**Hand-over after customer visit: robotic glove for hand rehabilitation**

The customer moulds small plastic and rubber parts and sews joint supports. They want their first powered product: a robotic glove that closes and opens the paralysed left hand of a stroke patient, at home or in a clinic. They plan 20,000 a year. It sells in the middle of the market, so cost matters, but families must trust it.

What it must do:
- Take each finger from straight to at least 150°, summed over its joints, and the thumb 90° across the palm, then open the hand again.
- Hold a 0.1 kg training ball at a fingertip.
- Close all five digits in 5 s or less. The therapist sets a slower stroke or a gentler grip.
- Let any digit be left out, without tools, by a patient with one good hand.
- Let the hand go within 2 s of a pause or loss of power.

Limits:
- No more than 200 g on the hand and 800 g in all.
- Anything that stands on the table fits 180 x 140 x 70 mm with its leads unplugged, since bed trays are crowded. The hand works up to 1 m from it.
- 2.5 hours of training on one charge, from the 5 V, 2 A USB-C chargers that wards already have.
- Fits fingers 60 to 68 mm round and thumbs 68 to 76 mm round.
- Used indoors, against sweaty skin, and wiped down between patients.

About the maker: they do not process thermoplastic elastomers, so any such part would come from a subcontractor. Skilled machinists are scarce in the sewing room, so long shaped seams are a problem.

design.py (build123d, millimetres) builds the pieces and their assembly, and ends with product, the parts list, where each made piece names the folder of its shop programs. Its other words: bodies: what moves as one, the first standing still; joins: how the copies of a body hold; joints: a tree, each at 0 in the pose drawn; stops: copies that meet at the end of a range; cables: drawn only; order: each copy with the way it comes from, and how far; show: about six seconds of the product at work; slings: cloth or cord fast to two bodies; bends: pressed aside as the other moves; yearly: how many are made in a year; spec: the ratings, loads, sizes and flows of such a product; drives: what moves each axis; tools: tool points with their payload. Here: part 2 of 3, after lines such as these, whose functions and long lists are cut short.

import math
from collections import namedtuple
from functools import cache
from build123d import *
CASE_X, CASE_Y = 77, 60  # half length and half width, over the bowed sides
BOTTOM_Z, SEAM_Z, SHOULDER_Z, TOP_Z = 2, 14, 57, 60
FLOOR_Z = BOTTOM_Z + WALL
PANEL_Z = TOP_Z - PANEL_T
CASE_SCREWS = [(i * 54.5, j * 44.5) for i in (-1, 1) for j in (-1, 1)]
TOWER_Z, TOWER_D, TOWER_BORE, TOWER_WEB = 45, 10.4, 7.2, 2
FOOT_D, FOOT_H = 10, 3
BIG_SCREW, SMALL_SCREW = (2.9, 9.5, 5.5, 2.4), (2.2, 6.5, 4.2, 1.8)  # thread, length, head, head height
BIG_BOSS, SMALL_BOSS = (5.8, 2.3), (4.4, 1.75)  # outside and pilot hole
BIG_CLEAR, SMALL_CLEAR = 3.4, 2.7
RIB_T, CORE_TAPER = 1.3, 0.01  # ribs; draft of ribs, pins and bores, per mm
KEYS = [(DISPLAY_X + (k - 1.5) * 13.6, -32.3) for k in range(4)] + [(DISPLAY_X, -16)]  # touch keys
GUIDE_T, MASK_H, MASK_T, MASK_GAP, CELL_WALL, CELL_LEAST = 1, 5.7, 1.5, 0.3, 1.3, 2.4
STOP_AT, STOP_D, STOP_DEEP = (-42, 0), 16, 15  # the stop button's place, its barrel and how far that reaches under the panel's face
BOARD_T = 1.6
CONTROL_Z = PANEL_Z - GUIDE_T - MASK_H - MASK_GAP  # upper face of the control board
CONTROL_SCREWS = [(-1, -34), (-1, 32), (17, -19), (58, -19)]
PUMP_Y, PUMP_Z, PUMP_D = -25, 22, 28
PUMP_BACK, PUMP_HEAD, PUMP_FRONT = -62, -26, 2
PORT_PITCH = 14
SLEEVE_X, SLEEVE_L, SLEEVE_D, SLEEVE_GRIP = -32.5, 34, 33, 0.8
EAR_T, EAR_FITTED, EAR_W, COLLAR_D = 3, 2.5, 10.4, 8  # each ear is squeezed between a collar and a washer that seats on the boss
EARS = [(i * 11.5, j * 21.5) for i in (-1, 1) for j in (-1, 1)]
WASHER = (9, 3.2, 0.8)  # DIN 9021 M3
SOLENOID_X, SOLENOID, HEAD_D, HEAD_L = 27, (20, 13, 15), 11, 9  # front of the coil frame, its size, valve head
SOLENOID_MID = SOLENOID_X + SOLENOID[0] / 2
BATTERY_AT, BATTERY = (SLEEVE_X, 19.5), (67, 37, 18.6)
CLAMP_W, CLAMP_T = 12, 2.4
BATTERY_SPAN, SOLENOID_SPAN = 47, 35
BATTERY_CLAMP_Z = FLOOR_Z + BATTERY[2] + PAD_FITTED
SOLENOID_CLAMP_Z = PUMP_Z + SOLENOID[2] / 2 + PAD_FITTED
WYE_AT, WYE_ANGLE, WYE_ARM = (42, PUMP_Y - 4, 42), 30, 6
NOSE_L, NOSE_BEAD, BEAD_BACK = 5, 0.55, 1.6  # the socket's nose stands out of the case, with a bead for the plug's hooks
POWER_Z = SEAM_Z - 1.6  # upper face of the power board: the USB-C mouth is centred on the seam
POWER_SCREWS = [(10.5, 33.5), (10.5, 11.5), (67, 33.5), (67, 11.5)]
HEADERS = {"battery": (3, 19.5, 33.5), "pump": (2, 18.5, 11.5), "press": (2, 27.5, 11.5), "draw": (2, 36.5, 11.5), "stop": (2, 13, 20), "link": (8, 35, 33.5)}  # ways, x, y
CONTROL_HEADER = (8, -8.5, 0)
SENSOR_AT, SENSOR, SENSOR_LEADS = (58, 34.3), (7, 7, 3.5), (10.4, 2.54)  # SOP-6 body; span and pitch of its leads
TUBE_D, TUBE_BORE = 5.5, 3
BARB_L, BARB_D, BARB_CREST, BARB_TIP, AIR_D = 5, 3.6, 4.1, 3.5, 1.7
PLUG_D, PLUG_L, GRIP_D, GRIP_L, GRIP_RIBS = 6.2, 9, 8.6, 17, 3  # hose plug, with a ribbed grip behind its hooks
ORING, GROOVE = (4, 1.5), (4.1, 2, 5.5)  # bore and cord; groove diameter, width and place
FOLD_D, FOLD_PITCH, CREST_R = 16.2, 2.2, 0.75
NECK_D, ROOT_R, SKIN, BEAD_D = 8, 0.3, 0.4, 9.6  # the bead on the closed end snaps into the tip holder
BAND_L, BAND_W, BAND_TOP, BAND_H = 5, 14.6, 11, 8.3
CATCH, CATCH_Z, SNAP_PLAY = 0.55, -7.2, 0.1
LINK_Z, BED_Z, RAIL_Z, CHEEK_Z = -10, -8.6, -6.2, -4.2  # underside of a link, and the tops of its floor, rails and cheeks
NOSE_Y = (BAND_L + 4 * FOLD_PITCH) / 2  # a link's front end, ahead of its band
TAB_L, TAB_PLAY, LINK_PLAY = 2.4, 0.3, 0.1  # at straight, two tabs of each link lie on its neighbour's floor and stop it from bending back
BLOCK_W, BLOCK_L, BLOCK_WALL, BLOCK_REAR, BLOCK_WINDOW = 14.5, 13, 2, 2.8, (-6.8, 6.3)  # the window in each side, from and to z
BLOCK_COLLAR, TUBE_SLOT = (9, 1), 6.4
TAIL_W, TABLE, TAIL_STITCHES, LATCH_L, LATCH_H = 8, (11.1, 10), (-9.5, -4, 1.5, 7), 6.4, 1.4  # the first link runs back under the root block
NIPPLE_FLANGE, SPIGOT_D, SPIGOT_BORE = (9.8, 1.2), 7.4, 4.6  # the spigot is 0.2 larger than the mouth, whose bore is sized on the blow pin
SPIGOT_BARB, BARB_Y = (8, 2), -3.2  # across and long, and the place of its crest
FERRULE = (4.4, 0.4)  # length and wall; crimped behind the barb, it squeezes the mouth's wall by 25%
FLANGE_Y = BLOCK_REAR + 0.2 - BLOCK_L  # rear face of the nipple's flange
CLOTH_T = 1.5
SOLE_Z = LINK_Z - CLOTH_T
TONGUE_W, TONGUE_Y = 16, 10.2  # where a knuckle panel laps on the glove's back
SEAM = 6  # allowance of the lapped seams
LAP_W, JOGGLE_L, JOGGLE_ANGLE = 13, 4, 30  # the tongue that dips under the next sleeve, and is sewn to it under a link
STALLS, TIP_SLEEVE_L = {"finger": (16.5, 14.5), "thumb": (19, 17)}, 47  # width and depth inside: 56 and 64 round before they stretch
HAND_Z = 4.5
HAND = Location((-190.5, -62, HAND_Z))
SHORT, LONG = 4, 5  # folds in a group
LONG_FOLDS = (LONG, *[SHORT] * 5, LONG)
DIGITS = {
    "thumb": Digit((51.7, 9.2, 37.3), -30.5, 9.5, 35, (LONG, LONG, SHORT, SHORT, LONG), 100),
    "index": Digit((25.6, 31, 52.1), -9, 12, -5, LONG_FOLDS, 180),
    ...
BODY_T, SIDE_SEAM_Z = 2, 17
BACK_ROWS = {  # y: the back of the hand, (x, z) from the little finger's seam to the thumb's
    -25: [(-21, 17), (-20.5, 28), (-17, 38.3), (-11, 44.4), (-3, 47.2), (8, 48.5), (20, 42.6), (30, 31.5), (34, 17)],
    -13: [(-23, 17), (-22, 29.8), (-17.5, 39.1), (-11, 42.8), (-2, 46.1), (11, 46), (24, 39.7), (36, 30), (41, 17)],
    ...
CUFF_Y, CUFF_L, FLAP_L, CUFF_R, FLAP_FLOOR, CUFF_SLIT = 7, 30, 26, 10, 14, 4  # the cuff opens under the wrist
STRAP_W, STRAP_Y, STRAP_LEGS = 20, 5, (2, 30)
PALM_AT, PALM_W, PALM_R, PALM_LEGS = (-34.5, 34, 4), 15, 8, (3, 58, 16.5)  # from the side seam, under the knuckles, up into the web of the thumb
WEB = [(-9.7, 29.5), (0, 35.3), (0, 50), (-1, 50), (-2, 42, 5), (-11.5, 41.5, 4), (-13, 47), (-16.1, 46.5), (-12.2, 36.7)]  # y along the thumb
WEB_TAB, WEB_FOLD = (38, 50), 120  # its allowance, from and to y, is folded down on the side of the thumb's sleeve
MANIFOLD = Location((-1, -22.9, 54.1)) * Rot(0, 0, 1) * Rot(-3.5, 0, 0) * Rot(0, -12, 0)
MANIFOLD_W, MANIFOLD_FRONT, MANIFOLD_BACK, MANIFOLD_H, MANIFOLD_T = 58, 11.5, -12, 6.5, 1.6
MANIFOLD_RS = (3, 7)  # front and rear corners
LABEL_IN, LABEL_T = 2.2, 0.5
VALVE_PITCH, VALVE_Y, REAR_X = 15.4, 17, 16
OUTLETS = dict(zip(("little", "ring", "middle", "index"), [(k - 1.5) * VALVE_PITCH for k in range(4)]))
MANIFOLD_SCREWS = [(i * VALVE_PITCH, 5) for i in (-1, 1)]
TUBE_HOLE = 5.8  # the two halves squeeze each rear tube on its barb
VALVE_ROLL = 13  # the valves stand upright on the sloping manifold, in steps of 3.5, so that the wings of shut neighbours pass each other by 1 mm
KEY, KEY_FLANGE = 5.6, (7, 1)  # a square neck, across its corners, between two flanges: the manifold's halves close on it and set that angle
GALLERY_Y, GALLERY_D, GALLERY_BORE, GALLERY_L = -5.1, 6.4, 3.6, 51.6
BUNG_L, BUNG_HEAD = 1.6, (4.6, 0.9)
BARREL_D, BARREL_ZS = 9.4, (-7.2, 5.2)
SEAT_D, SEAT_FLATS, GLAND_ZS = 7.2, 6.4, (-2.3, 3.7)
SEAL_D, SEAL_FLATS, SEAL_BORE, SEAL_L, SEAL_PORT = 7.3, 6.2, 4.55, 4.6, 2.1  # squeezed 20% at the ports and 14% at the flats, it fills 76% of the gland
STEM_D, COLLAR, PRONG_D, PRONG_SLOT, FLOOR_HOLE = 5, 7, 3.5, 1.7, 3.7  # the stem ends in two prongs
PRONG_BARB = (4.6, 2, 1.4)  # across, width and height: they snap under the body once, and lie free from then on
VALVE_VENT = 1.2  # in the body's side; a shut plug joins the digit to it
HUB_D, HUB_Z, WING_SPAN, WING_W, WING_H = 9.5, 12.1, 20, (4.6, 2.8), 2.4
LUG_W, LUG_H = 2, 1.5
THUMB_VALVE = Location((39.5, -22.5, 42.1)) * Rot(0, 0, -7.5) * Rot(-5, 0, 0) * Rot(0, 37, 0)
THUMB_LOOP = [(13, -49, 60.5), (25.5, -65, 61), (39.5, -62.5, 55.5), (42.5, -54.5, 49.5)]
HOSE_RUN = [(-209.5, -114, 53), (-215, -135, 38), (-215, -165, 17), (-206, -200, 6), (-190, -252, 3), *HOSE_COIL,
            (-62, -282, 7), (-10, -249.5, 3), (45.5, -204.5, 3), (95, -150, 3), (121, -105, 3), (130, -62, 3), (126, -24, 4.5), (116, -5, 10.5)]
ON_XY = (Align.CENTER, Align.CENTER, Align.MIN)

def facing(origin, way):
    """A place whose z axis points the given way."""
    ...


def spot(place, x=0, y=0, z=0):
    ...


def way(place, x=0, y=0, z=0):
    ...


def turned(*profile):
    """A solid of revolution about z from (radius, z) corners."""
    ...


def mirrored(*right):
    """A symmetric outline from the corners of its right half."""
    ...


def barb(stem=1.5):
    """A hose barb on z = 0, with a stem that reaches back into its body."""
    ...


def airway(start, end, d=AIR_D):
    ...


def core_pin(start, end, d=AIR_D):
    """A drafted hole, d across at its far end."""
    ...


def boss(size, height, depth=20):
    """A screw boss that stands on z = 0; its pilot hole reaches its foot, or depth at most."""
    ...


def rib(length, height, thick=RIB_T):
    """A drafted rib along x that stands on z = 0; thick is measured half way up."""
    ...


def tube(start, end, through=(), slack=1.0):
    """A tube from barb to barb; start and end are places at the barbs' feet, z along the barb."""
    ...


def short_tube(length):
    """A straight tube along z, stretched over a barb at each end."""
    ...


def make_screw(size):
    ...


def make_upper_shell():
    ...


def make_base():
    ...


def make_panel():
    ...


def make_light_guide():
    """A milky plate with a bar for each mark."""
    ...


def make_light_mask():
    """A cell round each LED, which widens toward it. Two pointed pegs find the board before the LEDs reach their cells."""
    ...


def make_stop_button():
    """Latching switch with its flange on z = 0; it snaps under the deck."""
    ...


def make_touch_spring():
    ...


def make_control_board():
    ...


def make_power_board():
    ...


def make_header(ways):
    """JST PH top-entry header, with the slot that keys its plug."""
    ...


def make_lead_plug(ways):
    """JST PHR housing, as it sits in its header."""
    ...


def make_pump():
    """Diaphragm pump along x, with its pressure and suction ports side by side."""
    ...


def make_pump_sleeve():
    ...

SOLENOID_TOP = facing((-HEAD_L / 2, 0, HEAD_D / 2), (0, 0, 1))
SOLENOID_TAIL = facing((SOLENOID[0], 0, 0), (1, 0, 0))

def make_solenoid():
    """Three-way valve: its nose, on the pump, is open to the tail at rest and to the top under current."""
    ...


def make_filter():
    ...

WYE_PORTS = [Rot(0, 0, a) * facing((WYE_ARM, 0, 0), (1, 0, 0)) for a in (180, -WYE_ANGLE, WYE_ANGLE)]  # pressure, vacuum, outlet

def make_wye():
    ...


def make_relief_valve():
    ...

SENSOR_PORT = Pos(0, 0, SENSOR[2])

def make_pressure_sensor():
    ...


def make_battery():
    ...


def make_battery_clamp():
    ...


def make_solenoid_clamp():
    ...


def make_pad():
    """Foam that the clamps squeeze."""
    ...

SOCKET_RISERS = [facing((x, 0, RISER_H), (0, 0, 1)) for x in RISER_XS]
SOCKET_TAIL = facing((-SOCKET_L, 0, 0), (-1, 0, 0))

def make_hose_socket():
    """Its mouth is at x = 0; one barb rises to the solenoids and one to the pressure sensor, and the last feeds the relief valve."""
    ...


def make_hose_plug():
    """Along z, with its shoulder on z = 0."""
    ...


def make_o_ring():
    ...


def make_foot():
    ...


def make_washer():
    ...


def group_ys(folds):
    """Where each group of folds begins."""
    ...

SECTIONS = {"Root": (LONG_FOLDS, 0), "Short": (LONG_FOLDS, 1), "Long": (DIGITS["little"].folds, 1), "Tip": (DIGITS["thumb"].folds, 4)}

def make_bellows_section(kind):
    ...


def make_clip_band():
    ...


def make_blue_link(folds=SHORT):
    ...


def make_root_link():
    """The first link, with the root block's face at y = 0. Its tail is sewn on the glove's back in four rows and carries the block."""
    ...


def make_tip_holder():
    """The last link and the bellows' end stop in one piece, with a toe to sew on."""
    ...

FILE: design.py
BLOCK_PORT = facing((0, FLANGE_Y, 0), (0, -1, 0))
SKIRT_Z = SOLE_Z + 0.2
BLOCK_ROOM = (BLOCK_REAR - BLOCK_WALL - BLOCK_L) / 2, BLOCK_L - BLOCK_REAR - BLOCK_WALL  # its middle and length


def make_root_block():
    """A frame, open below and at both sides, that straddles the bellows' mouth and the nipple, and snaps on the root link."""
    middle, (room_y, room_l), (sill, lintel), (collar_d, collar_t) = -BLOCK_L / 2, BLOCK_ROOM, BLOCK_WINDOW, BLOCK_COLLAR
    with BuildPart() as block:
        with BuildSketch(Plane.XY.offset(SKIRT_Z)):  # the collar round the tube runs down to the skirt
            with Locations((0, -BLOCK_L)):
                Rectangle(BLOCK_W, 2 * collar_t)
        extrude(amount=BAND_H - SKIRT_Z, taper=0.6)
        with BuildSketch(Plane.XZ):
            Circle(collar_d / 2)
            add(mirrored((collar_d / 2 + 0.3, SKIRT_Z), (collar_d / 2, 0)))
        extrude(amount=2 * BLOCK_L, mode=Mode.INTERSECT)
        with BuildSketch(Plane.XY.offset(SKIRT_Z)):
            with Locations((0, middle)):
                RectangleRounded(BLOCK_W + 0.2, BLOCK_L, 0.8)
        extrude(amount=BAND_H - SKIRT_Z, taper=0.6)
        fillet(block.edges().group_by(Axis.Z)[-1], 0.4)
        with BuildSketch(Plane.XY.offset(BED_Z)):  # hollow, with a seat for the link's table
            with Locations((0, room_y)):
                Rectangle(BLOCK_W - 2 * BLOCK_WALL - 0.2, room_l)
        extrude(amount=BAND_H - BLOCK_WALL - BED_Z, taper=0.6, mode=Mode.SUBTRACT)
        with BuildSketch(Plane.XY.offset(BED_Z)):
            with Locations((0, middle)):
                Rectangle(TABLE[0] + SNAP_PLAY, TABLE[1] + SNAP_PLAY)
        extrude(amount=SKIRT_Z - BED_Z, taper=-1, mode=Mode.SUBTRACT)
        for d, side in ((NECK_D + SNAP_PLAY, -1), (TUBE_SLOT, 1)):  # a slot in each end wall; the rear one keeps the tube from swelling off its barb
            with BuildSketch(Plane.XZ.offset(-middle)):
                Circle(d / 2)
                add(mirrored((d / 2 + 0.15, SKIRT_Z), (d / 2, 0)))
            extrude(amount=side * BLOCK_L, mode=Mode.SUBTRACT)
        with Locations((0, middle, BED_Z - LATCH_H - 0.05)):  # windows for the link's latches
            Box(2 * BLOCK_W, LATCH_L + 2 * SNAP_PLAY, LATCH_H + 0.05, align=ON_XY, mode=Mode.SUBTRACT)
        with Locations(*[(s * BLOCK_W / 2, room_y, sill) for s in (-1, 1)]):
            Box(2 * BLOCK_WALL + 0.7, room_l + 0.2, lintel - sill, align=ON_XY, mode=Mode.SUBTRACT)
    return block.part


def make_nipple():
    """Along z, with its flange under z = 0: a barb for the tube, and a barbed spigot for the bellows."""
    (flange_d, flange_t), (barb_d, barb_l), r = NIPPLE_FLANGE, SPIGOT_BARB, SPIGOT_D / 2
    crest, bore = FLANGE_Y - BARB_Y, SPIGOT_BORE / 2
    with BuildPart() as nipple:
        add(turned((0, -flange_t), (bore - 0.1, -flange_t), (bore, crest - barb_l), (r - 0.4, crest - barb_l), (barb_d / 2, crest), (r, crest + 0.1), (r, -flange_t),
                   (flange_d / 2, -flange_t), (flange_d / 2, 0), (0, 0)))
        add(barb(flange_t))
        add(airway((0, 0, -flange_t), (0, 0, BARB_L)), mode=Mode.SUBTRACT)
    return nipple.part


def make_ferrule():
    """As crimped, in the nipple's place."""
    (length, wall), r, top = FERRULE, NECK_D / 2, -NIPPLE_FLANGE[1] - 0.3
    return turned((r, top - length), (r + wall, top - length), (r + wall, top), (r, top))


# ================================================================ where the parts of a digit lie
def digit_place(name):
    d = DIGITS[name]
    return HAND * Pos(d.at) * Rot(0, 0, d.heading) * Rot(-d.slope, 0, 0) * Rot(0, d.roll, 0)


def band_ys(name):
    """The middle of each band, and last the place of the tip holder."""
    folds = DIGITS[name].folds
    return [y + count * FOLD_PITCH + BAND_L / 2 for y, count in zip(group_ys(folds), folds)]


# ================================================================ fabric
# All of it is four-way stretch neoprene, which does not fray. The digits' seams, which carry load, are lapped; the others are butted and zigzag-stitched.
def back_edge(y, points, inset):
    """The back of the hand across y, from seam to seam."""
    ends = [Vector(0, 0, points[1][1] - points[0][1]), Vector(0, 0, points[-1][1] - points[-2][1])]
    curve = Edge.make_spline([Vector(x, y, z) for x, z in points], ends, parameters=list(range(len(points))), scale=False).geom_adaptor()
    marks, fine = [k / 2 for k in range(2 * len(points) - 1)], []
    for t in marks:
        at, along = Vector(curve.Value(t)), Vector(curve.DN(t, 1)).normalized()
        fine.append(at + inset * Vector(along.Z, 0, -along.X))
    return Edge.make_spline(fine, parameters=marks)


def over_hand(outer, inner=None):
    """A layer of fabric lofted along the hand between two insets; with one inset, the solid last."""
    sections = []
    for y, points in BACK_ROWS.items():
        top = back_edge(y, points, outer)
        if inner is None:
            sections.append(Wire([top, Edge.make_line(top @ 1, top @ 0)]))
        else:
            under = back_edge(y, points, inner)
            sections.append(Wire([top, Edge.make_line(top @ 1, under @ 1), under, Edge.make_line(under @ 0, top @ 0)]))
    return Solid.make_loft(sections)


def make_glove_back():
    with BuildPart() as back:
        add(over_hand(0, BODY_T))
    return back.part


# A flat cut, as it is sewn: it comes down at x = 0 and rolls through a right angle between each two straight legs, with its lowest face on z = 0.
Wrap = namedtuple("Wrap", "thick radii length legs")
CUFF_Z = CLOTH_T - HAND_Z
CUFF_RISE = SIDE_SEAM_Z - CUFF_Z - CUFF_R - BODY_T
CUFF, FLAP = Wrap(BODY_T, [CUFF_R], CUFF_L, (CUFF_RISE, 2)), Wrap(BODY_T, [CUFF_R], FLAP_L, (CUFF_RISE, FLAP_FLOOR))
STRAP, PALM = Wrap(CLOTH_T, [CUFF_R + BODY_T], STRAP_W, STRAP_LEGS), Wrap(BODY_T, [PALM_R] * 2, PALM_W, PALM_LEGS)


def sleeve_wrap(stall, length):
    """It goes right round the digit, and laps on itself at the side."""
    (width, depth), side = STALLS[stall], SEAM + 0.5
    under = depth - CLOTH_T - side
    return Wrap(CLOTH_T, [under, under, CLOTH_T, CLOTH_T], length, (side, width - 2 * under, side, width - CLOTH_T + 0.05, side))


SLEEVES = {"Middle": sleeve_wrap("finger", 2 * (BAND_L + SHORT * FOLD_PITCH) - JOGGLE_L), "Fingertip": sleeve_wrap("finger", TIP_SLEEVE_L), "Thumb": sleeve_wrap("thumb", TIP_SLEEVE_L)}


def wrap_top(wrap):
    return wrap.legs[0] + wrap.radii[0] + wrap.thick


def sleeve_roof(wrap):
    """The middle of the rear edge of a sleeve's flat back, on the inside."""
    return Pos(wrap.thick + wrap.radii[0] + wrap.legs[1] / 2, 0, wrap_top(wrap) + wrap.radii[-1])


def seam_place(side):
    """Under the little finger's (0) or the thumb's (-1) side seam, where the cuff begins, with y along the seam."""
    (near, first), _, (far, third) = list(BACK_ROWS.items())[:3]
    return Pos(first[side][0], near, CUFF_Z) * Rot(0, 0, math.degrees(math.atan2(first[side][0] - third[side][0], far - near))) * Pos(0, CUFF_Y, 0)


WEB_PLACE = Pos(-STALLS["thumb"][0] / 2 - 4 * CLOTH_T - 0.05, 0, SOLE_Z - 2) * Rot(0, 90 - WEB_FOLD, 0) * Pos(0, 0, CLOTH_T)
FLAP_PLACE, CUFF_PLACE = seam_place(0), seam_place(-1) * Pos(0, CUFF_L, 0) * Rot(0, 0, 180)
CUFF_EDGE = [tuple(spot(CUFF_PLACE.inverse() * FLAP_PLACE, BODY_T + CUFF_R + FLAP_FLOOR + CUFF_SLIT, y))[:2] for y in (FLAP_L, STRAP_Y)]  # along the slit


def wrapped(wrap):
    with BuildPart() as piece:
        with BuildSketch(Plane.XZ):
            with BuildLine():
                ends = []
                for inset in (0, wrap.thick):
                    leg = PolarLine((inset, wrap_top(wrap)), wrap.legs[0], -90)
                    for radius, length in zip(wrap.radii, wrap.legs[1:]):
                        roll = JernArc(leg @ 1, leg % 1, radius + wrap.thick - inset, 90)
                        leg = PolarLine(roll @ 1, length, direction=roll % 1)
                    ends.append(leg @ 1)
                Line(*ends)
                Line((0, wrap_top(wrap)), (wrap.thick, wrap_top(wrap)))
            make_face()
        extrude(amount=wrap.length, dir=(0, 1, 0))
    return piece.part


def make_glove_cuff():
    floor = BODY_T + CUFF_R + CUFF.legs[1]
    with BuildPart() as cuff:
        add(wrapped(CUFF))
        with BuildSketch():
            Polygon((floor, 0), *CUFF_EDGE, (floor, CUFF_L), align=None)
        extrude(amount=BODY_T)
    return cuff.part


def make_cuff_flap():
    return wrapped(FLAP)


def make_cuff_strap():
    """Sewn to the cuff; its hook face draws the flap tight."""
    return wrapped(STRAP)


def make_palm_strap():
    """Holds the root links down on the hand, so that the first hinges bend the knuckles."""
    return wrapped(PALM)


# Two bends, with a radius of one thickness, drop a tongue by one thickness; these are its three straight stretches.
TURN = math.radians(JOGGLE_ANGLE)
RAMP = CLOTH_T * (3 * math.cos(TURN) - 2) / math.sin(TURN)
TONGUE_LEGS = (JOGGLE_L - 3 * CLOTH_T * math.sin(TURN) - RAMP * math.cos(TURN), RAMP, 2 * SEAM)


def folded_tab(width, legs, angles):
    """A tab that leaves a panel along y, with its underside on z = 0, and folds up through an angle between each two straight legs."""
    with BuildPart() as tab:
        with BuildSketch(Plane.YZ):
            with BuildLine():
                leg = Line((0, 0), (legs[0], 0))
                for angle, length in zip(angles, legs[1:]):
                    roll = JernArc(leg @ 1, leg % 1, CLOTH_T * (2 if angle > 0 else 1), angle)
                    leg = PolarLine(roll @ 1, length, direction=roll % 1)
                offset(amount=CLOTH_T, side=Side.LEFT)
            make_face()
        extrude(amount=width / 2, both=True)
    return tab.part


def lap_tongue():
    """It runs on under the next sleeve's back."""
    return folded_tab(LAP_W, TONGUE_LEGS, (-JOGGLE_ANGLE, JOGGLE_ANGLE))


def make_sleeve(kind):
    """One length of a finger stall, which grips the digit all round and stretches with it; the last is open at the fingertip."""
    wrap = SLEEVES[kind]
    with BuildPart() as sleeve:
        add(wrapped(wrap))
        if kind == "Middle":
            with Locations(sleeve_roof(wrap) * Pos(0, wrap.length, 0)):
                add(lap_tongue())
    return sleeve.part


def cloth(outline):
    """A flat panel from its corners; a third number rounds a corner."""
    with BuildPart() as piece:
        with BuildSketch() as shape:
            Polygon(*[corner[:2] for corner in outline], align=None)
            for x, y, *radius in outline:
                if radius:
                    fillet(shape.vertices().sort_by_distance((x, y, 0))[0], *radius)
        extrude(amount=CLOTH_T, dir=(0, 0, 1))
    return piece.part


KNUCKLE_PANELS = {  # y at which it has widened, and its half widths (left, right) from there on
    "thumb": (24, 9, 9),
    "index": (23, 9.5, 11),
    "middle": (18, 9.8, 9.8),
    "ring": (23, 11, 10),
    "little": (26, 9, 11),
}


def knuckle_end(name):
    return band_ys(name)[2] - SEAM - JOGGLE_L


def knuckle_outline(name):
    """From under the first band, where it laps on the glove's back, to the root of its tongue."""
    (wide, left, right), end, half = KNUCKLE_PANELS[name], knuckle_end(name), TONGUE_W / 2
    return [(-left, end), (-left, wide), (-half, wide - 3), (-half, TONGUE_Y), (half, TONGUE_Y), (half, wide - 3), (right, wide), (right, end)]


def make_knuckle_panel(name):
    with BuildPart() as panel:
        add(cloth(knuckle_outline(name)))
        with Locations((0, knuckle_end(name), 0)):
            add(lap_tongue())
    return panel.part


def make_thumb_web():
    start, end = WEB_TAB
    with BuildPart() as web:
        add(cloth(WEB))
        with Locations(Location((-0.5, (start + end) / 2), -90)):
            add(folded_tab(end - start, (0.5, SEAM), [-WEB_FOLD]))
    return web.part


# ================================================================ manifold and hand valves
def manifold_plan(inset):
    with BuildSketch() as plan:
        with Locations((0, (MANIFOLD_FRONT + MANIFOLD_BACK) / 2)):
            Rectangle(MANIFOLD_W - 2 * inset, MANIFOLD_FRONT - MANIFOLD_BACK - 2 * inset)
        fillet(plan.vertices().group_by(Axis.Y)[-1], MANIFOLD_RS[0] - min(inset, MANIFOLD_T))
        fillet(plan.vertices().group_by(Axis.Y)[0], MANIFOLD_RS[1] - inset)
    return plan.sketch


def manifold_holes(reach=1):
    """In front a V in each half for the valves' necks, squared off at the seam so that it draws; at the rear two round holes."""
    corners = [Vector(KEY / 2 + 0.05, 0).rotate(Axis.Z, 90 * k - VALVE_ROLL) for k in range(4)]
    right, top, left, bottom = [(corner.X, corner.Y) for corner in corners]
    with BuildPart() as keyways:
        with BuildSketch(Plane.XZ.offset(-MANIFOLD_FRONT - reach)):
            with Locations(*[(x, 0) for x in OUTLETS.values()]):
                Polygon(right, (right[0], 0), top, left, (left[0], 0), bottom, align=None)
        extrude(amount=reach + 4)
    return [*keyways.solids(), *[airway((x, MANIFOLD_BACK + 3, 0), (x, MANIFOLD_BACK - reach, 0), TUBE_HOLE) for x in (-REAR_X, REAR_X)]]


def manifold_half(side):
    """The cover (1) or the base (-1) before its bosses: a tray with half of each tube's hole."""
    with BuildPart() as half:
        extrude(manifold_plan(0), amount=side * MANIFOLD_H, taper=2)
        fillet(half.edges().group_by(Axis.Z)[-1 if side > 0 else 0], 1.2)
        extrude(manifold_plan(MANIFOLD_T), amount=side * (MANIFOLD_H - MANIFOLD_T - 0.2), taper=2, mode=Mode.SUBTRACT)
        add(manifold_holes(), mode=Mode.SUBTRACT)
    return half.part


MANIFOLD_ROOM = MANIFOLD_H - MANIFOLD_T - 0.2
MANIFOLD_SEAT = 2.4  # the bosses meet so far below the seam


def make_manifold_cover():
    with BuildPart() as cover:
        add(manifold_half(1))
        with BuildSketch(Plane.XY.offset(MANIFOLD_H)):
            add(manifold_plan(LABEL_IN - 0.15))
        extrude(amount=-LABEL_T, mode=Mode.SUBTRACT)
        with Locations(*[facing((x, y, MANIFOLD_ROOM), (0, 0, -1)) for x, y in MANIFOLD_SCREWS]):
            add(boss(SMALL_BOSS, MANIFOLD_ROOM + MANIFOLD_SEAT))
        with Locations(facing((0, GALLERY_Y, MANIFOLD_ROOM), (0, 0, -1))):  # pad on the distributor
            add(rib(20, MANIFOLD_ROOM - GALLERY_D / 2, 1.1))
    return cover.part


def make_manifold_base():
    with BuildPart() as base:
        add(manifold_half(-1))
        with Locations((0, GALLERY_Y, -MANIFOLD_ROOM)):
            add(rib(20, MANIFOLD_ROOM - GALLERY_D / 2, 1.1))
        with Locations(*MANIFOLD_SCREWS):  # cups that locate the cover's bosses and sink the screw heads
            r, head = SMALL_BOSS[0] / 2 + 0.1, SMALL_SCREW[2] / 2 + 0.25
            add(turned((0, -MANIFOLD_ROOM), (r + 1.4, -MANIFOLD_ROOM), (r + 1.2, 1.2 - MANIFOLD_SEAT), (r + 0.2, 1.2 - MANIFOLD_SEAT), (r, -MANIFOLD_SEAT), (0, -MANIFOLD_SEAT)))
            add(turned((0, -MANIFOLD_H), (head + 0.1, -MANIFOLD_H), (head, -MANIFOLD_SEAT - MANIFOLD_T), (SMALL_CLEAR / 2, -MANIFOLD_SEAT - MANIFOLD_T), (SMALL_CLEAR / 2, 0), (0, 0)), mode=Mode.SUBTRACT)
    return base.part


def make_manifold_label():
    with BuildPart() as label:
        extrude(manifold_plan(LABEL_IN), amount=LABEL_T)
    return label.part


FRONT_PORTS = {name: facing((x, GALLERY_Y + GALLERY_D / 2 + 0.3, 0), (0, 1, 0)) for name, x in OUTLETS.items()}
SUPPLY_PORT, THUMB_PORT = (facing((x, GALLERY_Y - GALLERY_D / 2 - 0.3, 0), (0, -1, 0)) for x in (-REAR_X, REAR_X))


def gallery_pins():
    return [core_pin((s * GALLERY_L / 2, GALLERY_Y, 0), (0, GALLERY_Y, 0), GALLERY_BORE - CORE_TAPER * GALLERY_L) for s in (1, -1)]


def make_distributor():
    """One gallery with six barbs."""
    ends = (-GALLERY_L / 2, GALLERY_Y, 0), (GALLERY_L / 2, GALLERY_Y, 0)
    ports = [*FRONT_PORTS.values(), SUPPLY_PORT, THUMB_PORT]
    with BuildPart() as distributor:
        add(airway(*ends, GALLERY_D))
        for port in ports:
            with Locations(port):
                add(barb(abs(port.position.Y - GALLERY_Y)))
        add(gallery_pins(), mode=Mode.SUBTRACT)
        for port in ports:
            add(airway((port.position.X, GALLERY_Y, 0), spot(port, z=BARB_L)), mode=Mode.SUBTRACT)
    return distributor.part


def make_bung():
    r, (head_d, head_t) = GALLERY_BORE / 2 - 0.04, BUNG_HEAD
    return turned((0, -BUNG_L), (r - 0.3, -BUNG_L), (r, 0.4 - BUNG_L), (r, 0), (head_d / 2, 0), (head_d / 2, head_t), (0, head_t))


KEY_YS = VALVE_Y - MANIFOLD_FRONT - 0.1, VALVE_Y - MANIFOLD_FRONT + MANIFOLD_T + 0.2  # the neck between the flanges, from the valve's axis
VALVE_IN, VALVE_OUT = facing((0, -KEY_YS[1] - KEY_FLANGE[1], 0), (0, -1, 0)), facing((0, BARREL_D / 2 + 0.1, 0), (0, 1, 0))


def flatted(d, flats, height):
    """A drafted round with two flats, on the gland's floor: they keep the seal from turning with the plug."""
    with BuildPart() as solid:
        for z in (0, height):
            with BuildSketch(Plane.XY.offset(GLAND_ZS[0] + z)):
                Circle(d / 2 + CORE_TAPER * z)
                Rectangle(flats + 2 * CORE_TAPER * z, BARREL_D, mode=Mode.INTERSECT)
        loft(ruled=True)
    return solid.part


def valve_seat():
    """The gland, and over it the room for the plug's collar."""
    (floor, roof), r = GLAND_ZS, SEAT_D / 2 + 0.1
    with BuildPart() as seat:
        add(flatted(SEAT_D, SEAT_FLATS, roof - floor))
        add(turned((0, roof), (r, roof), (r + 0.05, BARREL_ZS[1]), (0, BARREL_ZS[1])))
    return seat.part


def make_valve_body():
    """A stopcock, with a keyed neck at its inlet."""
    (low, high), floor, (near, far), (flange_d, flange_t) = BARREL_ZS, GLAND_ZS[0], KEY_YS, KEY_FLANGE
    with BuildPart() as body:
        add(turned((0, low), (BARREL_D / 2 - 0.1, low), (BARREL_D / 2, 0), (BARREL_D / 2 - 0.1, high), (0, high)))
        with Locations(VALVE_IN, VALVE_OUT):
            add(barb())
        with BuildSketch(Plane.XZ.offset(near - 0.1)):
            RegularPolygon(KEY / 2, 4)
        extrude(amount=far - near + 0.2)
        with Locations(facing((0, 0, 0), (0, -1, 0))):
            add(turned((0, SEAT_D / 2), (flange_d / 2, SEAT_D / 2 - 1), (flange_d / 2, near - 0.05), (0, near)))
            add(turned((0, far), (flange_d / 2, far + 0.05), (flange_d / 2, far + flange_t - 0.05), (0, far + flange_t)))
        add(valve_seat(), mode=Mode.SUBTRACT)
        add(turned((0, low), (FLOOR_HOLE / 2, low), (FLOOR_HOLE / 2 + 0.05, floor - 1), (STEM_D / 2 + 0.15, floor - 0.1), (STEM_D / 2 + 0.15, floor), (0, floor)), mode=Mode.SUBTRACT)
        add([core_pin(spot(port, z=BARB_L), (0, 0, 0), AIR_D - 0.1) for port in (VALVE_IN, VALVE_OUT)], mode=Mode.SUBTRACT)
        add(core_pin((BARREL_D / 2 + 0.5, 0, 0), (0, 0, 0), VALVE_VENT), mode=Mode.SUBTRACT)
        with Locations((-LUG_W / 2, -LUG_W / 2, high - LUG_H)):  # a quarter turn for the plug's lug
            Box(BARREL_D, BARREL_D, LUG_H, align=Align.MIN, mode=Mode.SUBTRACT)
    return body.part


def make_valve_seal():
    """A greased sleeve between body and plug. It seals round the ports, and its grip on the stem, about 25 N mm, keeps the valve as it is set."""
    with BuildPart() as seal:
        add(flatted(SEAL_D, SEAL_FLATS, SEAL_L))
        Cylinder(SEAL_BORE / 2, BARREL_D, mode=Mode.SUBTRACT)
        add(airway((0, -SEAT_D, 0), (0, SEAT_D, 0), SEAL_PORT), mode=Mode.SUBTRACT)
        add(airway((-SEAT_D, 0, 0), (SEAT_D, 0, 0), SEAL_PORT), mode=Mode.SUBTRACT)  # for the vent; open at both sides, it fits either way round
    return seal.part


def make_valve_plug():
    """Its hub is no higher than its wings, and stands on a neck that a neighbour's wing can pass."""
    (low, high), (fork, roof), (barb_d, barb_w, barb_h) = BARREL_ZS, GLAND_ZS, PRONG_BARB
    r, prong, collar, catch, under = STEM_D / 2, PRONG_D / 2, COLLAR / 2, low - 0.1, HUB_Z - WING_H
    with BuildPart() as plug:
        with BuildSketch(Plane.XY.offset(under)) as wings:
            root, tip = WING_W
            Polygon((root / 2, 0), (tip / 2, WING_SPAN / 2), (-tip / 2, WING_SPAN / 2), (-root / 2, 0), (-tip / 2, -WING_SPAN / 2), (tip / 2, -WING_SPAN / 2), align=None)
            fillet([v for v in wings.vertices() if abs(v.Y) > 1], 1.1)
        extrude(amount=WING_H)
        fillet(plug.edges().group_by(Axis.Z)[0] + plug.edges().group_by(Axis.Z)[-1], 0.7)
        add(turned((0, catch), (prong, catch), (prong, fork - 0.9), (r, fork), (r, roof + 0.1), (collar, roof + 0.1), (collar, under - 0.6), (HUB_D / 2, under + 0.2),
                   (HUB_D / 2, HUB_Z - 0.5), (HUB_D / 2 - 0.5, HUB_Z), (0, HUB_Z)))
        add(turned((0, catch - barb_h), (prong - 0.2, catch - barb_h), (barb_d / 2, catch - 0.4), (barb_d / 2, catch), (0, catch)) & Box(barb_d + 1, barb_w, 4 * HUB_Z, mode=Mode.PRIVATE))
        with Locations((0, 0, fork - 0.2)):
            Box(PRONG_SLOT, STEM_D + 1, HUB_Z, align=(Align.CENTER, Align.CENTER, Align.MAX), mode=Mode.SUBTRACT)
        with Locations((0, 0, high - LUG_H + 0.2)):
            Box(LUG_W, BARREL_D / 2 - 0.2, LUG_H - 0.2, align=(Align.CENTER, Align.MIN, Align.MIN))  # a single lug, so that the plug fits one way only
        add(turned((0, 2.2), (1.1, 2.2), (1.5, high), (2, HUB_Z), (0, HUB_Z)), mode=Mode.SUBTRACT)
        add(airway((0, -STEM_D, 0), (0, STEM_D, 0)), mode=Mode.SUBTRACT)
        add(airway((0, 0, 0), (-STEM_D, 0, 0)), mode=Mode.SUBTRACT)  # turned shut, this leg meets the outlet, and the bore meets the vent
    return plug.part


# ================================================================ places
WRIST = HAND * MANIFOLD
VALVES = {name: HAND * THUMB_VALVE if name == "thumb" else WRIST * Pos(OUTLETS[name], VALVE_Y, 0) * Rot(0, VALVE_ROLL, 0) for name in DIGITS}
PUMP = Pos(0, PUMP_Y, PUMP_Z)
SOLENOIDS = [PUMP * Pos(SOLENOID_X, s * PORT_PITCH / 2, 0) for s in (-1, 1)]  # pressure, vacuum
SOCKET = Pos(CASE_X + NOSE_L, 0, SEAM_Z)
HOSE_PLUG = SOCKET * facing((0, 0, 0), (1, 0, 0))
STUB_L = VALVE_Y + VALVE_IN.position.Y - FRONT_PORTS["ring"].position.Y
LINK_TUBE_L = SOLENOID_X - HEAD_L - PUMP_FRONT
CLAMPS = [Pos(*BATTERY_AT, BATTERY_CLAMP_Z), Pos(SOLENOID_MID, PUMP_Y, SOLENOID_CLAMP_Z)]
PLUGS = {name: Pos(x, y, POWER_Z) for name, (ways, x, y) in HEADERS.items()}
PLUGS["control"] = Pos(*CONTROL_HEADER[1:], CONTROL_Z - BOARD_T) * Rot(0, 0, 90) * Rot(180, 0, 0)
PLUG_SETS = {2: ("pump", "press", "draw", "stop"), 3: ("battery",), 8: ("link", "control")}
UPSIDE_DOWN = Rot(180, 0, 0)
FINGERS = [name for name in DIGITS if name in OUTLETS]
LONG_DIGITS = [name for name, d in DIGITS.items() if d.folds == LONG_FOLDS]
BANDS = [(name, k) for name, d in DIGITS.items() for k in range(len(d.folds) - 1)]
GROUPS = {kind: [(name, k) for name, k in BANDS if k and DIGITS[name].folds[k] == count] for kind, count in (("Short", SHORT), ("Long", LONG))}
SLEEVE_LINKS = {"Middle": [(name, 2) for name in LONG_DIGITS], "Fingertip": [(name, len(DIGITS[name].folds) - 3) for name in FINGERS], "Thumb": [("thumb", 2)]}  # the first of its three links


def on_digit(name, y, z=0):
    return digit_place(name) * Pos(0, y, z)


def at_folds(name, k):
    return on_digit(name, group_ys(DIGITS[name].folds)[k])


def at_band(name, k, z=0):
    return on_digit(name, band_ys(name)[k], z)


def sleeve_places(kind):
    return [at_band(name, k, SOLE_Z) * Pos(0, -SEAM, 0) * sleeve_roof(SLEEVES[kind]).inverse() for name, k in SLEEVE_LINKS[kind]]


def make_finger_tube(name):
    return tube(VALVES[name] * VALVE_OUT, digit_place(name) * BLOCK_PORT)


def make_thumb_loop():
    return tube(WRIST * THUMB_PORT, VALVES["thumb"] * VALVE_IN, [spot(HAND, *p) for p in THUMB_LOOP])


def make_supply_hose():
    return tube(WRIST * SUPPLY_PORT, HOSE_PLUG * Pos(0, 0, GRIP_L), HOSE_RUN)


def make_pressure_tube():
    return tube(SOLENOIDS[0] * SOLENOID_TOP, Pos(WYE_AT) * WYE_PORTS[0], slack=1.25)


def make_vacuum_tube():
    return tube(SOLENOIDS[1] * SOLENOID_TAIL, Pos(WYE_AT) * WYE_PORTS[1], [(62, -21, 24), (66, -30, 31), (61, -37, 39)])


def make_outlet_tube():
    return tube(Pos(WYE_AT) * WYE_PORTS[2], SOCKET * SOCKET_RISERS[0], [(63, -14, 41), (69, -3, 34)])


def make_sensor_tube():
    """A half circle from the socket over to the power board."""
    start, end = SOCKET * SOCKET_RISERS[1], Pos(*SENSOR_AT, POWER_Z) * SENSOR_PORT
    first, last = spot(start, z=BARB_L - 1.2), spot(end, z=BARB_L - 1.2)
    across = Vector(last.X - first.X, last.Y - first.Y) / 2
    arch = [first + across * (1 - math.cos(math.radians(a))) + Vector(0, 0, across.length * math.sin(math.radians(a))) for a in range(15, 181, 15)]
    return tube(start, end, arch)


if __name__ == "__main__":
    big_screw, small_screw, washer, foot, pad = make_screw(BIG_SCREW), make_screw(SMALL_SCREW), make_washer(), make_foot(), make_pad()
    solenoid, air_filter, spring, link_tube = make_solenoid(), make_filter(), make_touch_spring(), short_tube(LINK_TUBE_L)
    headers, lead_plugs = {n: make_header(n) for n in PLUG_SETS}, {n: make_lead_plug(n) for n in PLUG_SETS}
    sections, sleeves = {kind: make_bellows_section(kind) for kind in SECTIONS}, {kind: make_sleeve(kind) for kind in SLEEVES}
    band, holder, block, nipple, ferrule = make_clip_band(), make_tip_holder(), make_root_block(), make_nipple(), make_ferrule()
    root_link, blue_link, long_link = make_root_link(), make_blue_link(), make_blue_link(LONG)
    valve_body, valve_seal, valve_plug, stub, bung = make_valve_body(), make_valve_seal(), make_valve_plug(), short_tube(STUB_L), make_bung()
    assembly = Compound(children=[
        Location() * make_base(),  # Base-1
        Location() * make_upper_shell(),  # Upper shell-1
        Pos(0, 0, PANEL_Z) * make_panel(),  # Panel-1
        Pos(0, 0, PANEL_Z) * make_light_guide(),  # Light guide-1
        Pos(*STOP_AT, TOP_Z) * make_stop_button(),  # Stop button-1

        Pos(0, 0, PANEL_Z - GUIDE_T) * make_light_mask(),  # Light mask-1
        Pos(0, 0, CONTROL_Z - BOARD_T) * make_control_board(),  # Control board-1
        *[Pos(x, y, CONTROL_Z) * spring for x, y in KEYS],  # Touch spring
        Pos(0, 0, POWER_Z - BOARD_T) * make_power_board(),  # Power board-1
        Pos(*SENSOR_AT, POWER_Z) * make_pressure_sensor(),  # Pressure sensor-1
        *[PLUGS[name] * headers[2] for name in PLUG_SETS[2]],  # Two-way header
        *[PLUGS[name] * headers[3] for name in PLUG_SETS[3]],  # Three-way header
        *[PLUGS[name] * headers[8] for name in PLUG_SETS[8]],  # Eight-way header
        *[PLUGS[name] * lead_plugs[2] for name in PLUG_SETS[2]],  # Two-way plug
        *[PLUGS[name] * lead_plugs[3] for name in PLUG_SETS[3]],  # Three-way plug
        *[PLUGS[name] * lead_plugs[8] for name in PLUG_SETS[8]],  # Eight-way plug
        PUMP * make_pump(),  # Pump-1
        PUMP * Pos(SLEEVE_X, 0, 0) * make_pump_sleeve(),  # Pump sleeve-1
        *[place * solenoid for place in SOLENOIDS],  # Solenoid valve
        *[place * port * air_filter for place, port in zip(SOLENOIDS, (SOLENOID_TAIL, SOLENOID_TOP))],  # Air filter
        *[PUMP * facing((PUMP_FRONT, s * PORT_PITCH / 2, 0), (1, 0, 0)) * link_tube for s in (-1, 1)],  # Link tube
        SOCKET * SOCKET_TAIL * link_tube,  # Link tube-3
        SOCKET * SOCKET_TAIL * Pos(0, 0, LINK_TUBE_L) * UPSIDE_DOWN * make_relief_valve(),  # Relief valve-1
        Pos(WYE_AT) * make_wye(),  # Y connector-1
        Location() * make_pressure_tube(),  # Pressure tube-1
        Location() * make_vacuum_tube(),  # Vacuum tube-1
        Location() * make_outlet_tube(),  # Outlet tube-1
        Location() * make_sensor_tube(),  # Sensor tube-1
        SOCKET * make_hose_socket(),  # Hose socket-1
        Pos(*BATTERY_AT, FLOOR_Z + BATTERY[2] / 2) * make_battery(),  # Battery-1
        CLAMPS[0] * make_battery_clamp(),  # Battery clamp-1
        CLAMPS[1] * make_solenoid_clamp(),  # Solenoid clamp-1
        *[place * pad for place in CLAMPS],  # Foam pad
        *[PUMP * Pos(SLEEVE_X + x, y, EAR_FITTED / 2) * washer for x, y in EARS],  # Washer
        *[PUMP * Pos(SLEEVE_X + x, y, EAR_FITTED / 2 + WASHER[2]) * big_screw for x, y in EARS],  # Case screw
        *[place * Pos(0, s * span / 2, CLAMP_T) * big_screw for place, span in zip(CLAMPS, (BATTERY_SPAN, SOLENOID_SPAN)) for s in (-1, 1)],  # Case screw
        *[Pos(x, y, TOWER_Z - TOWER_WEB) * UPSIDE_DOWN * big_screw for x, y in CASE_SCREWS],  # Case screw
        *[Pos(x, y, POWER_Z) * small_screw for x, y in POWER_SCREWS],  # Small screw
        *[Pos(x, y, CONTROL_Z - BOARD_T) * UPSIDE_DOWN * small_screw for x, y in CONTROL_SCREWS],  # Small screw
        *[WRIST * Pos(x, y, -MANIFOLD_SEAT - MANIFOLD_T) * UPSIDE_DOWN * small_screw for x, y in MANIFOLD_SCREWS],  # Small screw
        *[Pos(x, y, FOOT_H) * foot for x, y in CASE_SCREWS],  # Foot
        HOSE_PLUG * make_hose_plug(),  # Hose plug-1
        HOSE_PLUG * Pos(0, 0, -GROOVE[2]) * make_o_ring(),  # O-ring-1
        Location() * make_supply_hose(),  # Supply hose-1
        HAND * make_glove_back(),  # Glove back-1
        HAND * CUFF_PLACE * make_glove_cuff(),  # Glove cuff-1
        HAND * FLAP_PLACE * make_cuff_flap(),  # Cuff flap-1
        HAND * FLAP_PLACE * Pos(-CLOTH_T, STRAP_Y, -CLOTH_T) * make_cuff_strap(),  # Cuff strap-1
        HAND * Pos(PALM_AT) * make_palm_strap(),  # Palm strap-1
        digit_place("thumb") * WEB_PLACE * make_thumb_web(),  # Thumb web-1
        on_digit("thumb", 0, SOLE_Z) * make_knuckle_panel("thumb"),  # Thumb knuckle panel-1
        on_digit("index", 0, SOLE_Z) * make_knuckle_panel("index"),  # Index knuckle panel-1
        on_digit("middle", 0, SOLE_Z) * make_knuckle_panel("middle"),  # Middle knuckle panel-1
        on_digit("ring", 0, SOLE_Z) * make_knuckle_panel("ring"),  # Ring knuckle panel-1
        on_digit("little", 0, SOLE_Z) * make_knuckle_panel("little"),  # Little knuckle panel-1
        *[place * sleeves["Middle"] for place in sleeve_places("Middle")],  # Middle sleeve
        *[place * sleeves["Fingertip"] for place in sleeve_places("Fingertip")],  # Fingertip sleeve
        *[place * sleeves["Thumb"] for place in sleeve_places("Thumb")],  # Thumb sleeve
        *[digit_place(name) * root_link for name in DIGITS],  # Root link
        *[at_band(name, k) * blue_link for name, k in GROUPS["Short"]],  # Blue link
        *[at_band(name, k) * long_link for name, k in GROUPS["Long"]],  # Long blue link
        *[at_band(name, -1) * holder for name in DIGITS],  # Finger tip holder
        *[at_folds(name, 0) * sections["Root"] for name in DIGITS],  # Root bellows section
        *[at_folds(name, k) * sections["Short"] for name, k in GROUPS["Short"]],  # Short bellows section
        *[at_folds(name, k) * sections["Long"] for name, k in GROUPS["Long"]],  # Long bellows section
        *[at_folds(name, -1) * sections["Tip"] for name in DIGITS],  # Tip bellows section
        *[digit_place(name) * BLOCK_PORT * nipple for name in DIGITS],  # Nipple
        *[digit_place(name) * BLOCK_PORT * ferrule for name in DIGITS],  # Ferrule
        *[at_band(name, k) * band for name, k in BANDS],  # Clip band
        *[digit_place(name) * block for name in DIGITS],  # Root block
        WRIST * make_manifold_base(),  # Manifold base-1
        WRIST * make_manifold_cover(),  # Manifold cover-1
        WRIST * Pos(0, 0, MANIFOLD_H - LABEL_T) * make_manifold_label(),  # Manifold label-1
        WRIST * make_distributor(),  # Distributor-1
        *[WRIST * facing((s * GALLERY_L / 2, GALLERY_Y, 0), (s, 0, 0)) * bung for s in (-1, 1)],  # Bung
        *[place * valve_body for place in VALVES.values()],  # Valve body
        *[place * valve_seal for place in VALVES.values()],  # Valve seal
        *[place * valve_plug for place in VALVES.values()],  # Valve plug
        *[WRIST * FRONT_PORTS[name] * stub for name in FINGERS],  # Stub tube
        Location() * make_thumb_loop(),  # Thumb loop-1
        Location() * make_finger_tube("thumb"),  # Thumb tube-1
        Location() * make_finger_tube("index"),  # Index tube-1
        Location() * make_finger_tube("middle"),  # Middle tube-1
        Location() * make_finger_tube("ring"),  # Ring tube-1
        Location() * make_finger_tube("little"),  # Little tube-1
    ])


# ================================================================ product
def made(name, material, finish, **more):
    return name, {"folder": name.lower().replace(" ", "_").replace("-", "_"), "material": material, "finish": finish, **more}


def bought(name, what, material, finish, grams=None, **more):
    return name, {"bought": what, "material": material, "finish": finish, **({"grams": grams} if grams else {}), **more}


def copies(piece, first, last=None):
    """Copies first to last of a piece; with one number, the first so many."""
    first, last = (1, first) if last is None else (first, last)
    return [f"{piece}-{k}" for k in range(first, last + 1)]


BLACK, ORANGE_CLOTH = "#1b1b1d plastic", "#f08a28 fabric"
TUBES = ["Link tube", "Pressure tube", "Vacuum tube", "Outlet tube", "Sensor tube", "Supply hose", "Stub tube", "Thumb loop", *[f"{name.title()} tube" for name in DIGITS]]
WAYS = {2: "Two-way", 3: "Three-way", 8: "Eight-way"}
pieces = dict([
    made("Base", "ABS", "#2b2824 plastic"),
    made("Upper shell", "ABS", "#f5780a plastic"),
    made("Panel", "PC", "#121414 plastic"),
    made("Light guide", "PC", "#e9e6d2 plastic"),
    made("Light mask", "ABS", BLACK),
    made("Control board", "FR4", "green"),
    made("Power board", "FR4", "green"),
    made("Touch spring", "spring steel", "tin"),
    made("Pump sleeve", "rubber EPDM", "black rubber"),
    made("Hose socket", "acetal (POM)", BLACK),
    made("Hose plug", "acetal (POM)", BLACK),
    made("Battery clamp", "ABS", "#2b2824 plastic"),
    made("Solenoid clamp", "ABS", "#2b2824 plastic"),
    made("Foam pad", "foam", "dark grey foam"),
    made("Glove back", "fabric", "#111111 fabric"),  # loop-faced neoprene
    *[made(name, "fabric", "#111111 fabric") for name in ("Glove cuff", "Cuff flap", "Palm strap")],
    *[made(name, "fabric", ORANGE_CLOTH) for name in ("Cuff strap", "Thumb web")],
    *[made(f"{name.title()} knuckle panel", "fabric", ORANGE_CLOTH) for name in DIGITS],
    *[made(f"{kind} sleeve", "fabric", ORANGE_CLOTH) for kind in SLEEVES],
    *[made(f"{kind} bellows section", "TPU", BLACK, flexible=True) for kind in SECTIONS],
    made("Nipple", "acetal (POM)", BLACK),
    made("Root block", "ABS", "#26282b plastic"),
    made("Clip band", "ABS", "#2e3033 plastic"),
    made("Finger tip holder", "acetal (POM)", BLACK),
    *[made(name, "acetal (POM)", "#1565d8 plastic") for name in ("Root link", "Blue link", "Long blue link")],
    made("Manifold base", "ABS", BLACK),
    made("Manifold cover", "ABS", BLACK),
    made("Manifold label", "PC", "#33373a plastic"),
    made("Distributor", "ABS", BLACK),
    made("Bung", "ABS", BLACK),
    made("Valve body", "acetal (POM)", BLACK),
    made("Valve seal", "silicone", "black rubber"),
    made("Valve plug", "acetal (POM)", "white plastic"),
    bought("Pump", "diaphragm air pump 7.4 V 5 W, 4 L/min, +120 / -60 kPa, brushed motor with suppression capacitors", "steel", "zinc steel", 110),
    bought("Solenoid valve", "three-way solenoid air valve 7.4 V 1.5 W", "steel", "zinc steel", 17),
    bought("Battery", "lithium-ion pack 2 x 18650, 7.4 V 3.0 Ah, with protection board and thermistor", "steel", "#2a6fd0 plastic", 98),
    bought("Stop button", "latching push-button switch, normally closed, 3 A, sealed flange, snaps into a 16 mm hole", "PA6", "red plastic", 6),
    bought("Relief valve", "relief valve 110 kPa with 0.15 mm bleed orifice, 3 mm barb", "acetal (POM)", "white plastic", 2),
    bought("Pressure sensor", "gauge pressure sensor -100 to 200 kPa, 3.3 V, amplified analogue output, SOP-6, 3 mm barb", "PPS-GF40", "black plastic", 0.5),
    bought("Ferrule", "hose crimp ferrule, 8.0 bore as crimped, 4.4 long", "brass C260", "blackened steel"),
    bought("Y connector", "barbed Y connector for 3 mm tube", "PP", "white plastic"),
    bought("Air filter", "open-cell foam filter and silencer 9 x 9", "foam", "grey foam"),
    *[bought(name, "silicone tube 3 x 5.5, cut to length", "silicone", "black rubber", tube=TUBE_D) for name in TUBES],
    *[bought(f"{word} header", f"JST PH header B{n}B-PH-K", "PA6", "white plastic") for n, word in WAYS.items()],
    *[bought(f"{word} plug", f"JST PH plug PHR-{n}", "PA6", "white plastic") for n, word in WAYS.items()],
    ("Case screw", {"bought": "TAPPING 2.9x9.5"}),
    ("Small screw", {"bought": "TAPPING 2.2x6.5"}),
    bought("Washer", "wide washer DIN 9021 M3, 3.2 x 9 x 0.8", "steel", "zinc steel"),
    ("Foot", {"bought": "FOOT 10x3"}),
    ("O-ring", {"bought": "ORING 4x1.5"}),
])


def digit_copy(piece, name, among=DIGITS):
    return f"{piece}-{list(among).index(name) + 1}"


def actuator_link(name, k):
    """Bellows section, band and link at the k-th band of a digit; at the tip, the holder is both band and link."""
    if (name, k) not in BANDS:
        return digit_copy("Tip bellows section", name), *[digit_copy("Finger tip holder", name)] * 2
    band = digit_copy("Clip band", (name, k), BANDS)
    if k == 0:
        return digit_copy("Root bellows section", name), band, digit_copy("Root link", name)
    kind, blue = ("Short", "Blue link") if (name, k) in GROUPS["Short"] else ("Long", "Long blue link")
    return digit_copy(f"{kind} bellows section", (name, k), GROUPS[kind]), band, digit_copy(blue, (name, k), GROUPS[kind])


def stall(name):
    """The fabric of a digit, from the knuckle to the fingertip. Each piece carries three links, and laps on the next under the last of them."""
    return [f"{name.title()} knuckle panel-1", *[digit_copy(f"{kind} sleeve", at, firsts) for kind, firsts in SLEEVE_LINKS.items() for at in firsts if at[0] == name]]


def put(items, direction=None, travel=30):
    step = {"put": [items] if isinstance(items, str) else list(items)}
    return step if direction is None else {**step, "from": list(direction), "travel": travel}


def link_name(name, k):
    return f"{name} link {k}" if k else "unit and palm"


# At full curl a bellows pushes with 7.6 N at 100 kPa and 8.6 N at the relief valve's pressure, its folds' own spring taken off; their wall is then strained by 22% at most.
# It turns the digit about the digit's own axis, against the neoprene on its back, which stretches by 37% and pulls with about 6.5 N.
THRUSTS, CLOTH_PULL, FINGER_Z = (7.6, 8.6), 6.5, SOLE_Z - STALLS["finger"][1] / 2
RATED, PEAK = (round((-FINGER_Z * thrust - CLOTH_PULL * (LINK_Z - CLOTH_T / 2 - FINGER_Z)) / 1000, 2) for thrust in THRUSTS)
UP, DOWN = (0, 0, 1), (0, 0, -1)
bodies, joins, joints, drives, slings, stops, flows, tools, actuators, sewing, tacking, fitting, handles = {link_name("", 0): ["Base-1"]}, *([] for _ in range(12))
for name, digit in DIGITS.items():
    place, last, fabric = digit_place(name), len(digit.folds) - 1, stall(name)
    sections, bands, chain = zip(*[actuator_link(name, k) for k in range(last + 1)])
    block, nipple, ferrule, valve, seal, plug = (digit_copy(piece, name) for piece in ("Root block", "Nipple", "Ferrule", "Valve body", "Valve seal", "Valve plug"))
    up, ahead = way(place, z=1), way(place, y=1)
    joins += [[nipple, sections[0], "press"], [ferrule, sections[0], "crimp"], [block, chain[0], "snap"], [chain[0], "Glove back-1", "sew"], [fabric[0], "Glove back-1", "sew"]]
    joins += [[f"{name.title()} tube-1", other, "press"] for other in (nipple, valve)]
    joins += [[section, band, "snap"] for section, band in zip(sections, bands)] + [[band, blue, "snap"] for band, blue in zip(bands[:-1], chain)]
    for k in range(1, last + 1):
        bodies[link_name(name, k)] = list(dict.fromkeys([sections[k], bands[k], chain[k]]))
        joins += [[sections[k], bands[k - 1], "snap"]]
        # The hinge lies on the fabric between two links
        joints += [{"name": f"{name} {k}", "type": "hinge", "on": link_name(name, k - 1), "moves": link_name(name, k), "at": spot(at_band(name, k - 1, LINK_Z), y=NOSE_Y), "axis": way(place, x=-1),
                    "range": [0, round(digit.curl * digit.folds[k] / sum(digit.folds[1:]), 1)], "flexes": sections[k], "lifted": True}]
        stops += [{"joint": f"{name} {k}", "at": 0, "between": [chain[k], chain[k - 1]]}]
        # One pump feeds every bellows, so all open digits move together, in about 3 s
        drives += [{"joint": f"{name} {k}", "by": [bands[k - 1], sections[k]], "rated": RATED, "peak": PEAK, "speed": 30}]
    for k, panel in enumerate(fabric):
        rear, middle, front = (link_name(name, 2 * k + step) for step in range(3))
        at_tip = panel == fabric[-1]
        bodies[middle if at_tip else front] += [panel]
        slings += [[panel, rear, front if at_tip else middle]]
        joins += [[blue, panel, "sew"] for blue in chain[2 * k : 2 * k + 2 + at_tip]]
    joins += [[panel, sleeve, "sew"] for panel, sleeve in zip(fabric, fabric[1:])]
    # Every seam is sewn before a stiff piece goes on: the tongues while the cuts lie flat, then the sleeves' sides on a glover's post. The links are tacked on over that post.
    sewing += [put(fabric[0], up, 40), *[put(sleeve, ahead, 60) for sleeve in fabric[1:]]]
    tacking += [put(chain[0], up, 40), *[{"put": [blue], "path": [list((TAB_L + 0.6) * ahead), list(40 * up)]} for blue in chain[1:]]]
    joins += [[seal, valve, "press"], [plug, valve, "snap"]]
    actuators += [{"group": f"{name} bellows", "steps": [put(sections[0]), *[put(section, ahead, 10) for section in sections[1:]], put(ferrule, -ahead, 10), put(nipple, -ahead, 10)]},
                  {"group": f"{name} valve", "steps": [put(valve), put(seal, way(VALVES[name], z=1), 15)]}]
    fitting += [{"put": [f"@{name} bellows"], "path": [list(-BAND_L * ahead), list(40 * up)]}, put(bands[:-1], up), put(block, up)]
    handles += [put(plug, way(VALVES[name], z=1), 25)]
    bodies[f"{name} handle"] = [plug]
    joints += [{"name": f"{name} valve", "type": "hinge", "on": link_name(name, 0), "moves": f"{name} handle", "at": VALVES[name].position, "axis": way(VALVES[name], z=-1), "range": [0, 90], "holds_by": [plug, seal]}]
    stops += [{"joint": f"{name} valve", "at": at, "between": [plug, valve]} for at in (0, 90)]
    flows += [{"of": "air", "bar": 1.2, "in": spot(SOLENOIDS[0] * SOLENOID_TOP, z=3), "out": spot(at_band(name, -1), y=-BAND_L), "open": {f"{name} valve": 0}, "shut": {f"{name} valve": 90}, "bore": 1.5}]
    tools += [{"on": chain[-1], "at": at_band(name, -1).position, "payload_kg": 0.1}]  # a training ball

CONNECTORS = {name: (f"{WAYS[n]} header-{k + 1}", f"{WAYS[n]} plug-{k + 1}") for n, names in PLUG_SETS.items() for k, name in enumerate(names)}
joins += [["Panel-1", "Upper shell-1", "glue"], ["Stop button-1", "Upper shell-1", "snap"], ["Panel-1", "Light guide-1", "overmould"], ["Light mask-1", "Light guide-1", "glue"], ["Hose plug-1", "Hose socket-1", "snap"]]
joins += [["Pump-1", "Pump sleeve-1", "press"], ["Foam pad-1", "Battery clamp-1", "glue"], ["Foam pad-2", "Solenoid clamp-1", "glue"]]
joins += [["Pressure sensor-1", "Power board-1", "solder"]] + [[spring, "Control board-1", "solder"] for spring in copies("Touch spring", len(KEYS))] + [[foot, "Base-1", "glue"] for foot in copies("Foot", 4)]
for name, (header, plug) in CONNECTORS.items():
    joins += [[header, "Control board-1" if name == "control" else "Power board-1", "solder"], [plug, header, "press"]]  # the plug's friction lock
for hose, *ends in [("Link tube-1", "Pump-1", "Solenoid valve-1"), ("Link tube-2", "Pump-1", "Solenoid valve-2"), ("Link tube-3", "Hose socket-1", "Relief valve-1"),
                    ("Air filter-1", "Solenoid valve-1"), ("Air filter-2", "Solenoid valve-2"), ("Pressure tube-1", "Solenoid valve-1", "Y connector-1"), ("Vacuum tube-1", "Solenoid valve-2", "Y connector-1"),
                    ("Outlet tube-1", "Y connector-1", "Hose socket-1"), ("Sensor tube-1", "Hose socket-1", "Pressure sensor-1"),
                    ("O-ring-1", "Hose plug-1"), ("Supply hose-1", "Hose plug-1", "Distributor-1"), ("Thumb loop-1", "Distributor-1", "Valve body-1"),
                    *[(digit_copy("Stub tube", name, FINGERS), "Distributor-1", digit_copy("Valve body", name)) for name in FINGERS]]:
    joins += [[hose, end, "press"] for end in ends]
joins += [[bung, "Distributor-1", "glue"] for bung in copies("Bung", 2)] + [["Manifold label-1", "Manifold cover-1", "glue"]]
joins += [["Manifold base-1", "Glove back-1", "glue"], ["Cuff strap-1", "Cuff flap-1", "glue"]]  # hook tape on the loop face, which peels off
joins += [["Glove back-1", "Glove cuff-1", "sew"], ["Glove back-1", "Cuff flap-1", "sew"], ["Glove back-1", "Palm strap-1", "sew"], ["Cuff strap-1", "Glove cuff-1", "sew"], ["Thumb web-1", "Glove back-1", "sew"], ["Thumb web-1", "Thumb sleeve-1", "sew"]]
# The soft neoprene gives way at the root of the thumb as it comes across, and at the little finger's knuckle.
bends = [["Glove back-1", copy] for name, k in (("thumb", 1), ("thumb", 2), ("little", 1)) for copy in actuator_link(name, k)[1:]]
slings += [["Thumb web-1", link_name("thumb", 0), link_name("thumb", 3)]]

ON_POWER_BOARD = [pair for name, pair in CONNECTORS.items() if name != "control"]
order = [
    put("Base-1"),
    {"group": "power board", "steps": [put("Power board-1"), put(["Pressure sensor-1", *[header for header, plug in ON_POWER_BOARD]], UP, 15)]},
    put("@power board", UP, 50), put(copies("Small screw", 4), UP, 50),
    {"group": "socket", "steps": [put("Hose socket-1"), put("Link tube-3", (-1, 0, 0), 15), put("Relief valve-1", (-1, 0, 0), 15)]},
    put("@socket", UP, 50),
    put("Battery-1", UP, 50),
    {"group": "battery clamp", "steps": [put("Battery clamp-1"), put("Foam pad-1", DOWN, 10)]},
    put("@battery clamp", UP), put(copies("Case screw", 5, 6), UP),
    {"group": "air pack", "steps": [put("Pump-1"), put("Pump sleeve-1", (1, 0, 0), 70), put(copies("Link tube", 2), (1, 0, 0), 20), put(copies("Solenoid valve", 2), (1, 0, 0), 20), put("Air filter-1", (1, 0, 0), 15), put("Air filter-2", UP, 15)]},
    put("@air pack", UP, 50), put(copies("Washer", 4), UP), put(copies("Case screw", 4), UP),
    {"group": "solenoid clamp", "steps": [put("Solenoid clamp-1"), put("Foam pad-2", DOWN, 10)]},
    put("@solenoid clamp", UP), put(copies("Case screw", 7, 8), UP),
    {"group": "air harness", "steps": [put("Y connector-1"), *[put(hose, way(port, z=1), 15) for hose, port in zip(("Pressure tube-1", "Vacuum tube-1", "Outlet tube-1"), WYE_PORTS)]]},
    put("@air harness", UP, 40), put("Sensor tube-1", UP, 30),
    put([plug for header, plug in ON_POWER_BOARD], UP, 50),
    {"group": "control board", "steps": [put("Control board-1"), put(copies("Touch spring", len(KEYS)), UP, 15), put(CONNECTORS["control"][0], DOWN, 15)]},
    {"group": "panel", "steps": [put("Light guide-1"), put("Panel-1", UP, 10)]},
    {"group": "lid", "steps": [put("Upper shell-1"), put("@panel", UP, 10), put("Stop button-1", UP, 30), put("Light mask-1", DOWN, 60), put("@control board", DOWN, 60),
                               put(copies("Small screw", 5, 8), DOWN, 60), put(CONNECTORS["control"][1], DOWN, 60)]},
    put("@lid", UP, 60), put(copies("Case screw", 9, 12), DOWN, 50), put(copies("Foot", 4), DOWN, 10),
    *actuators,
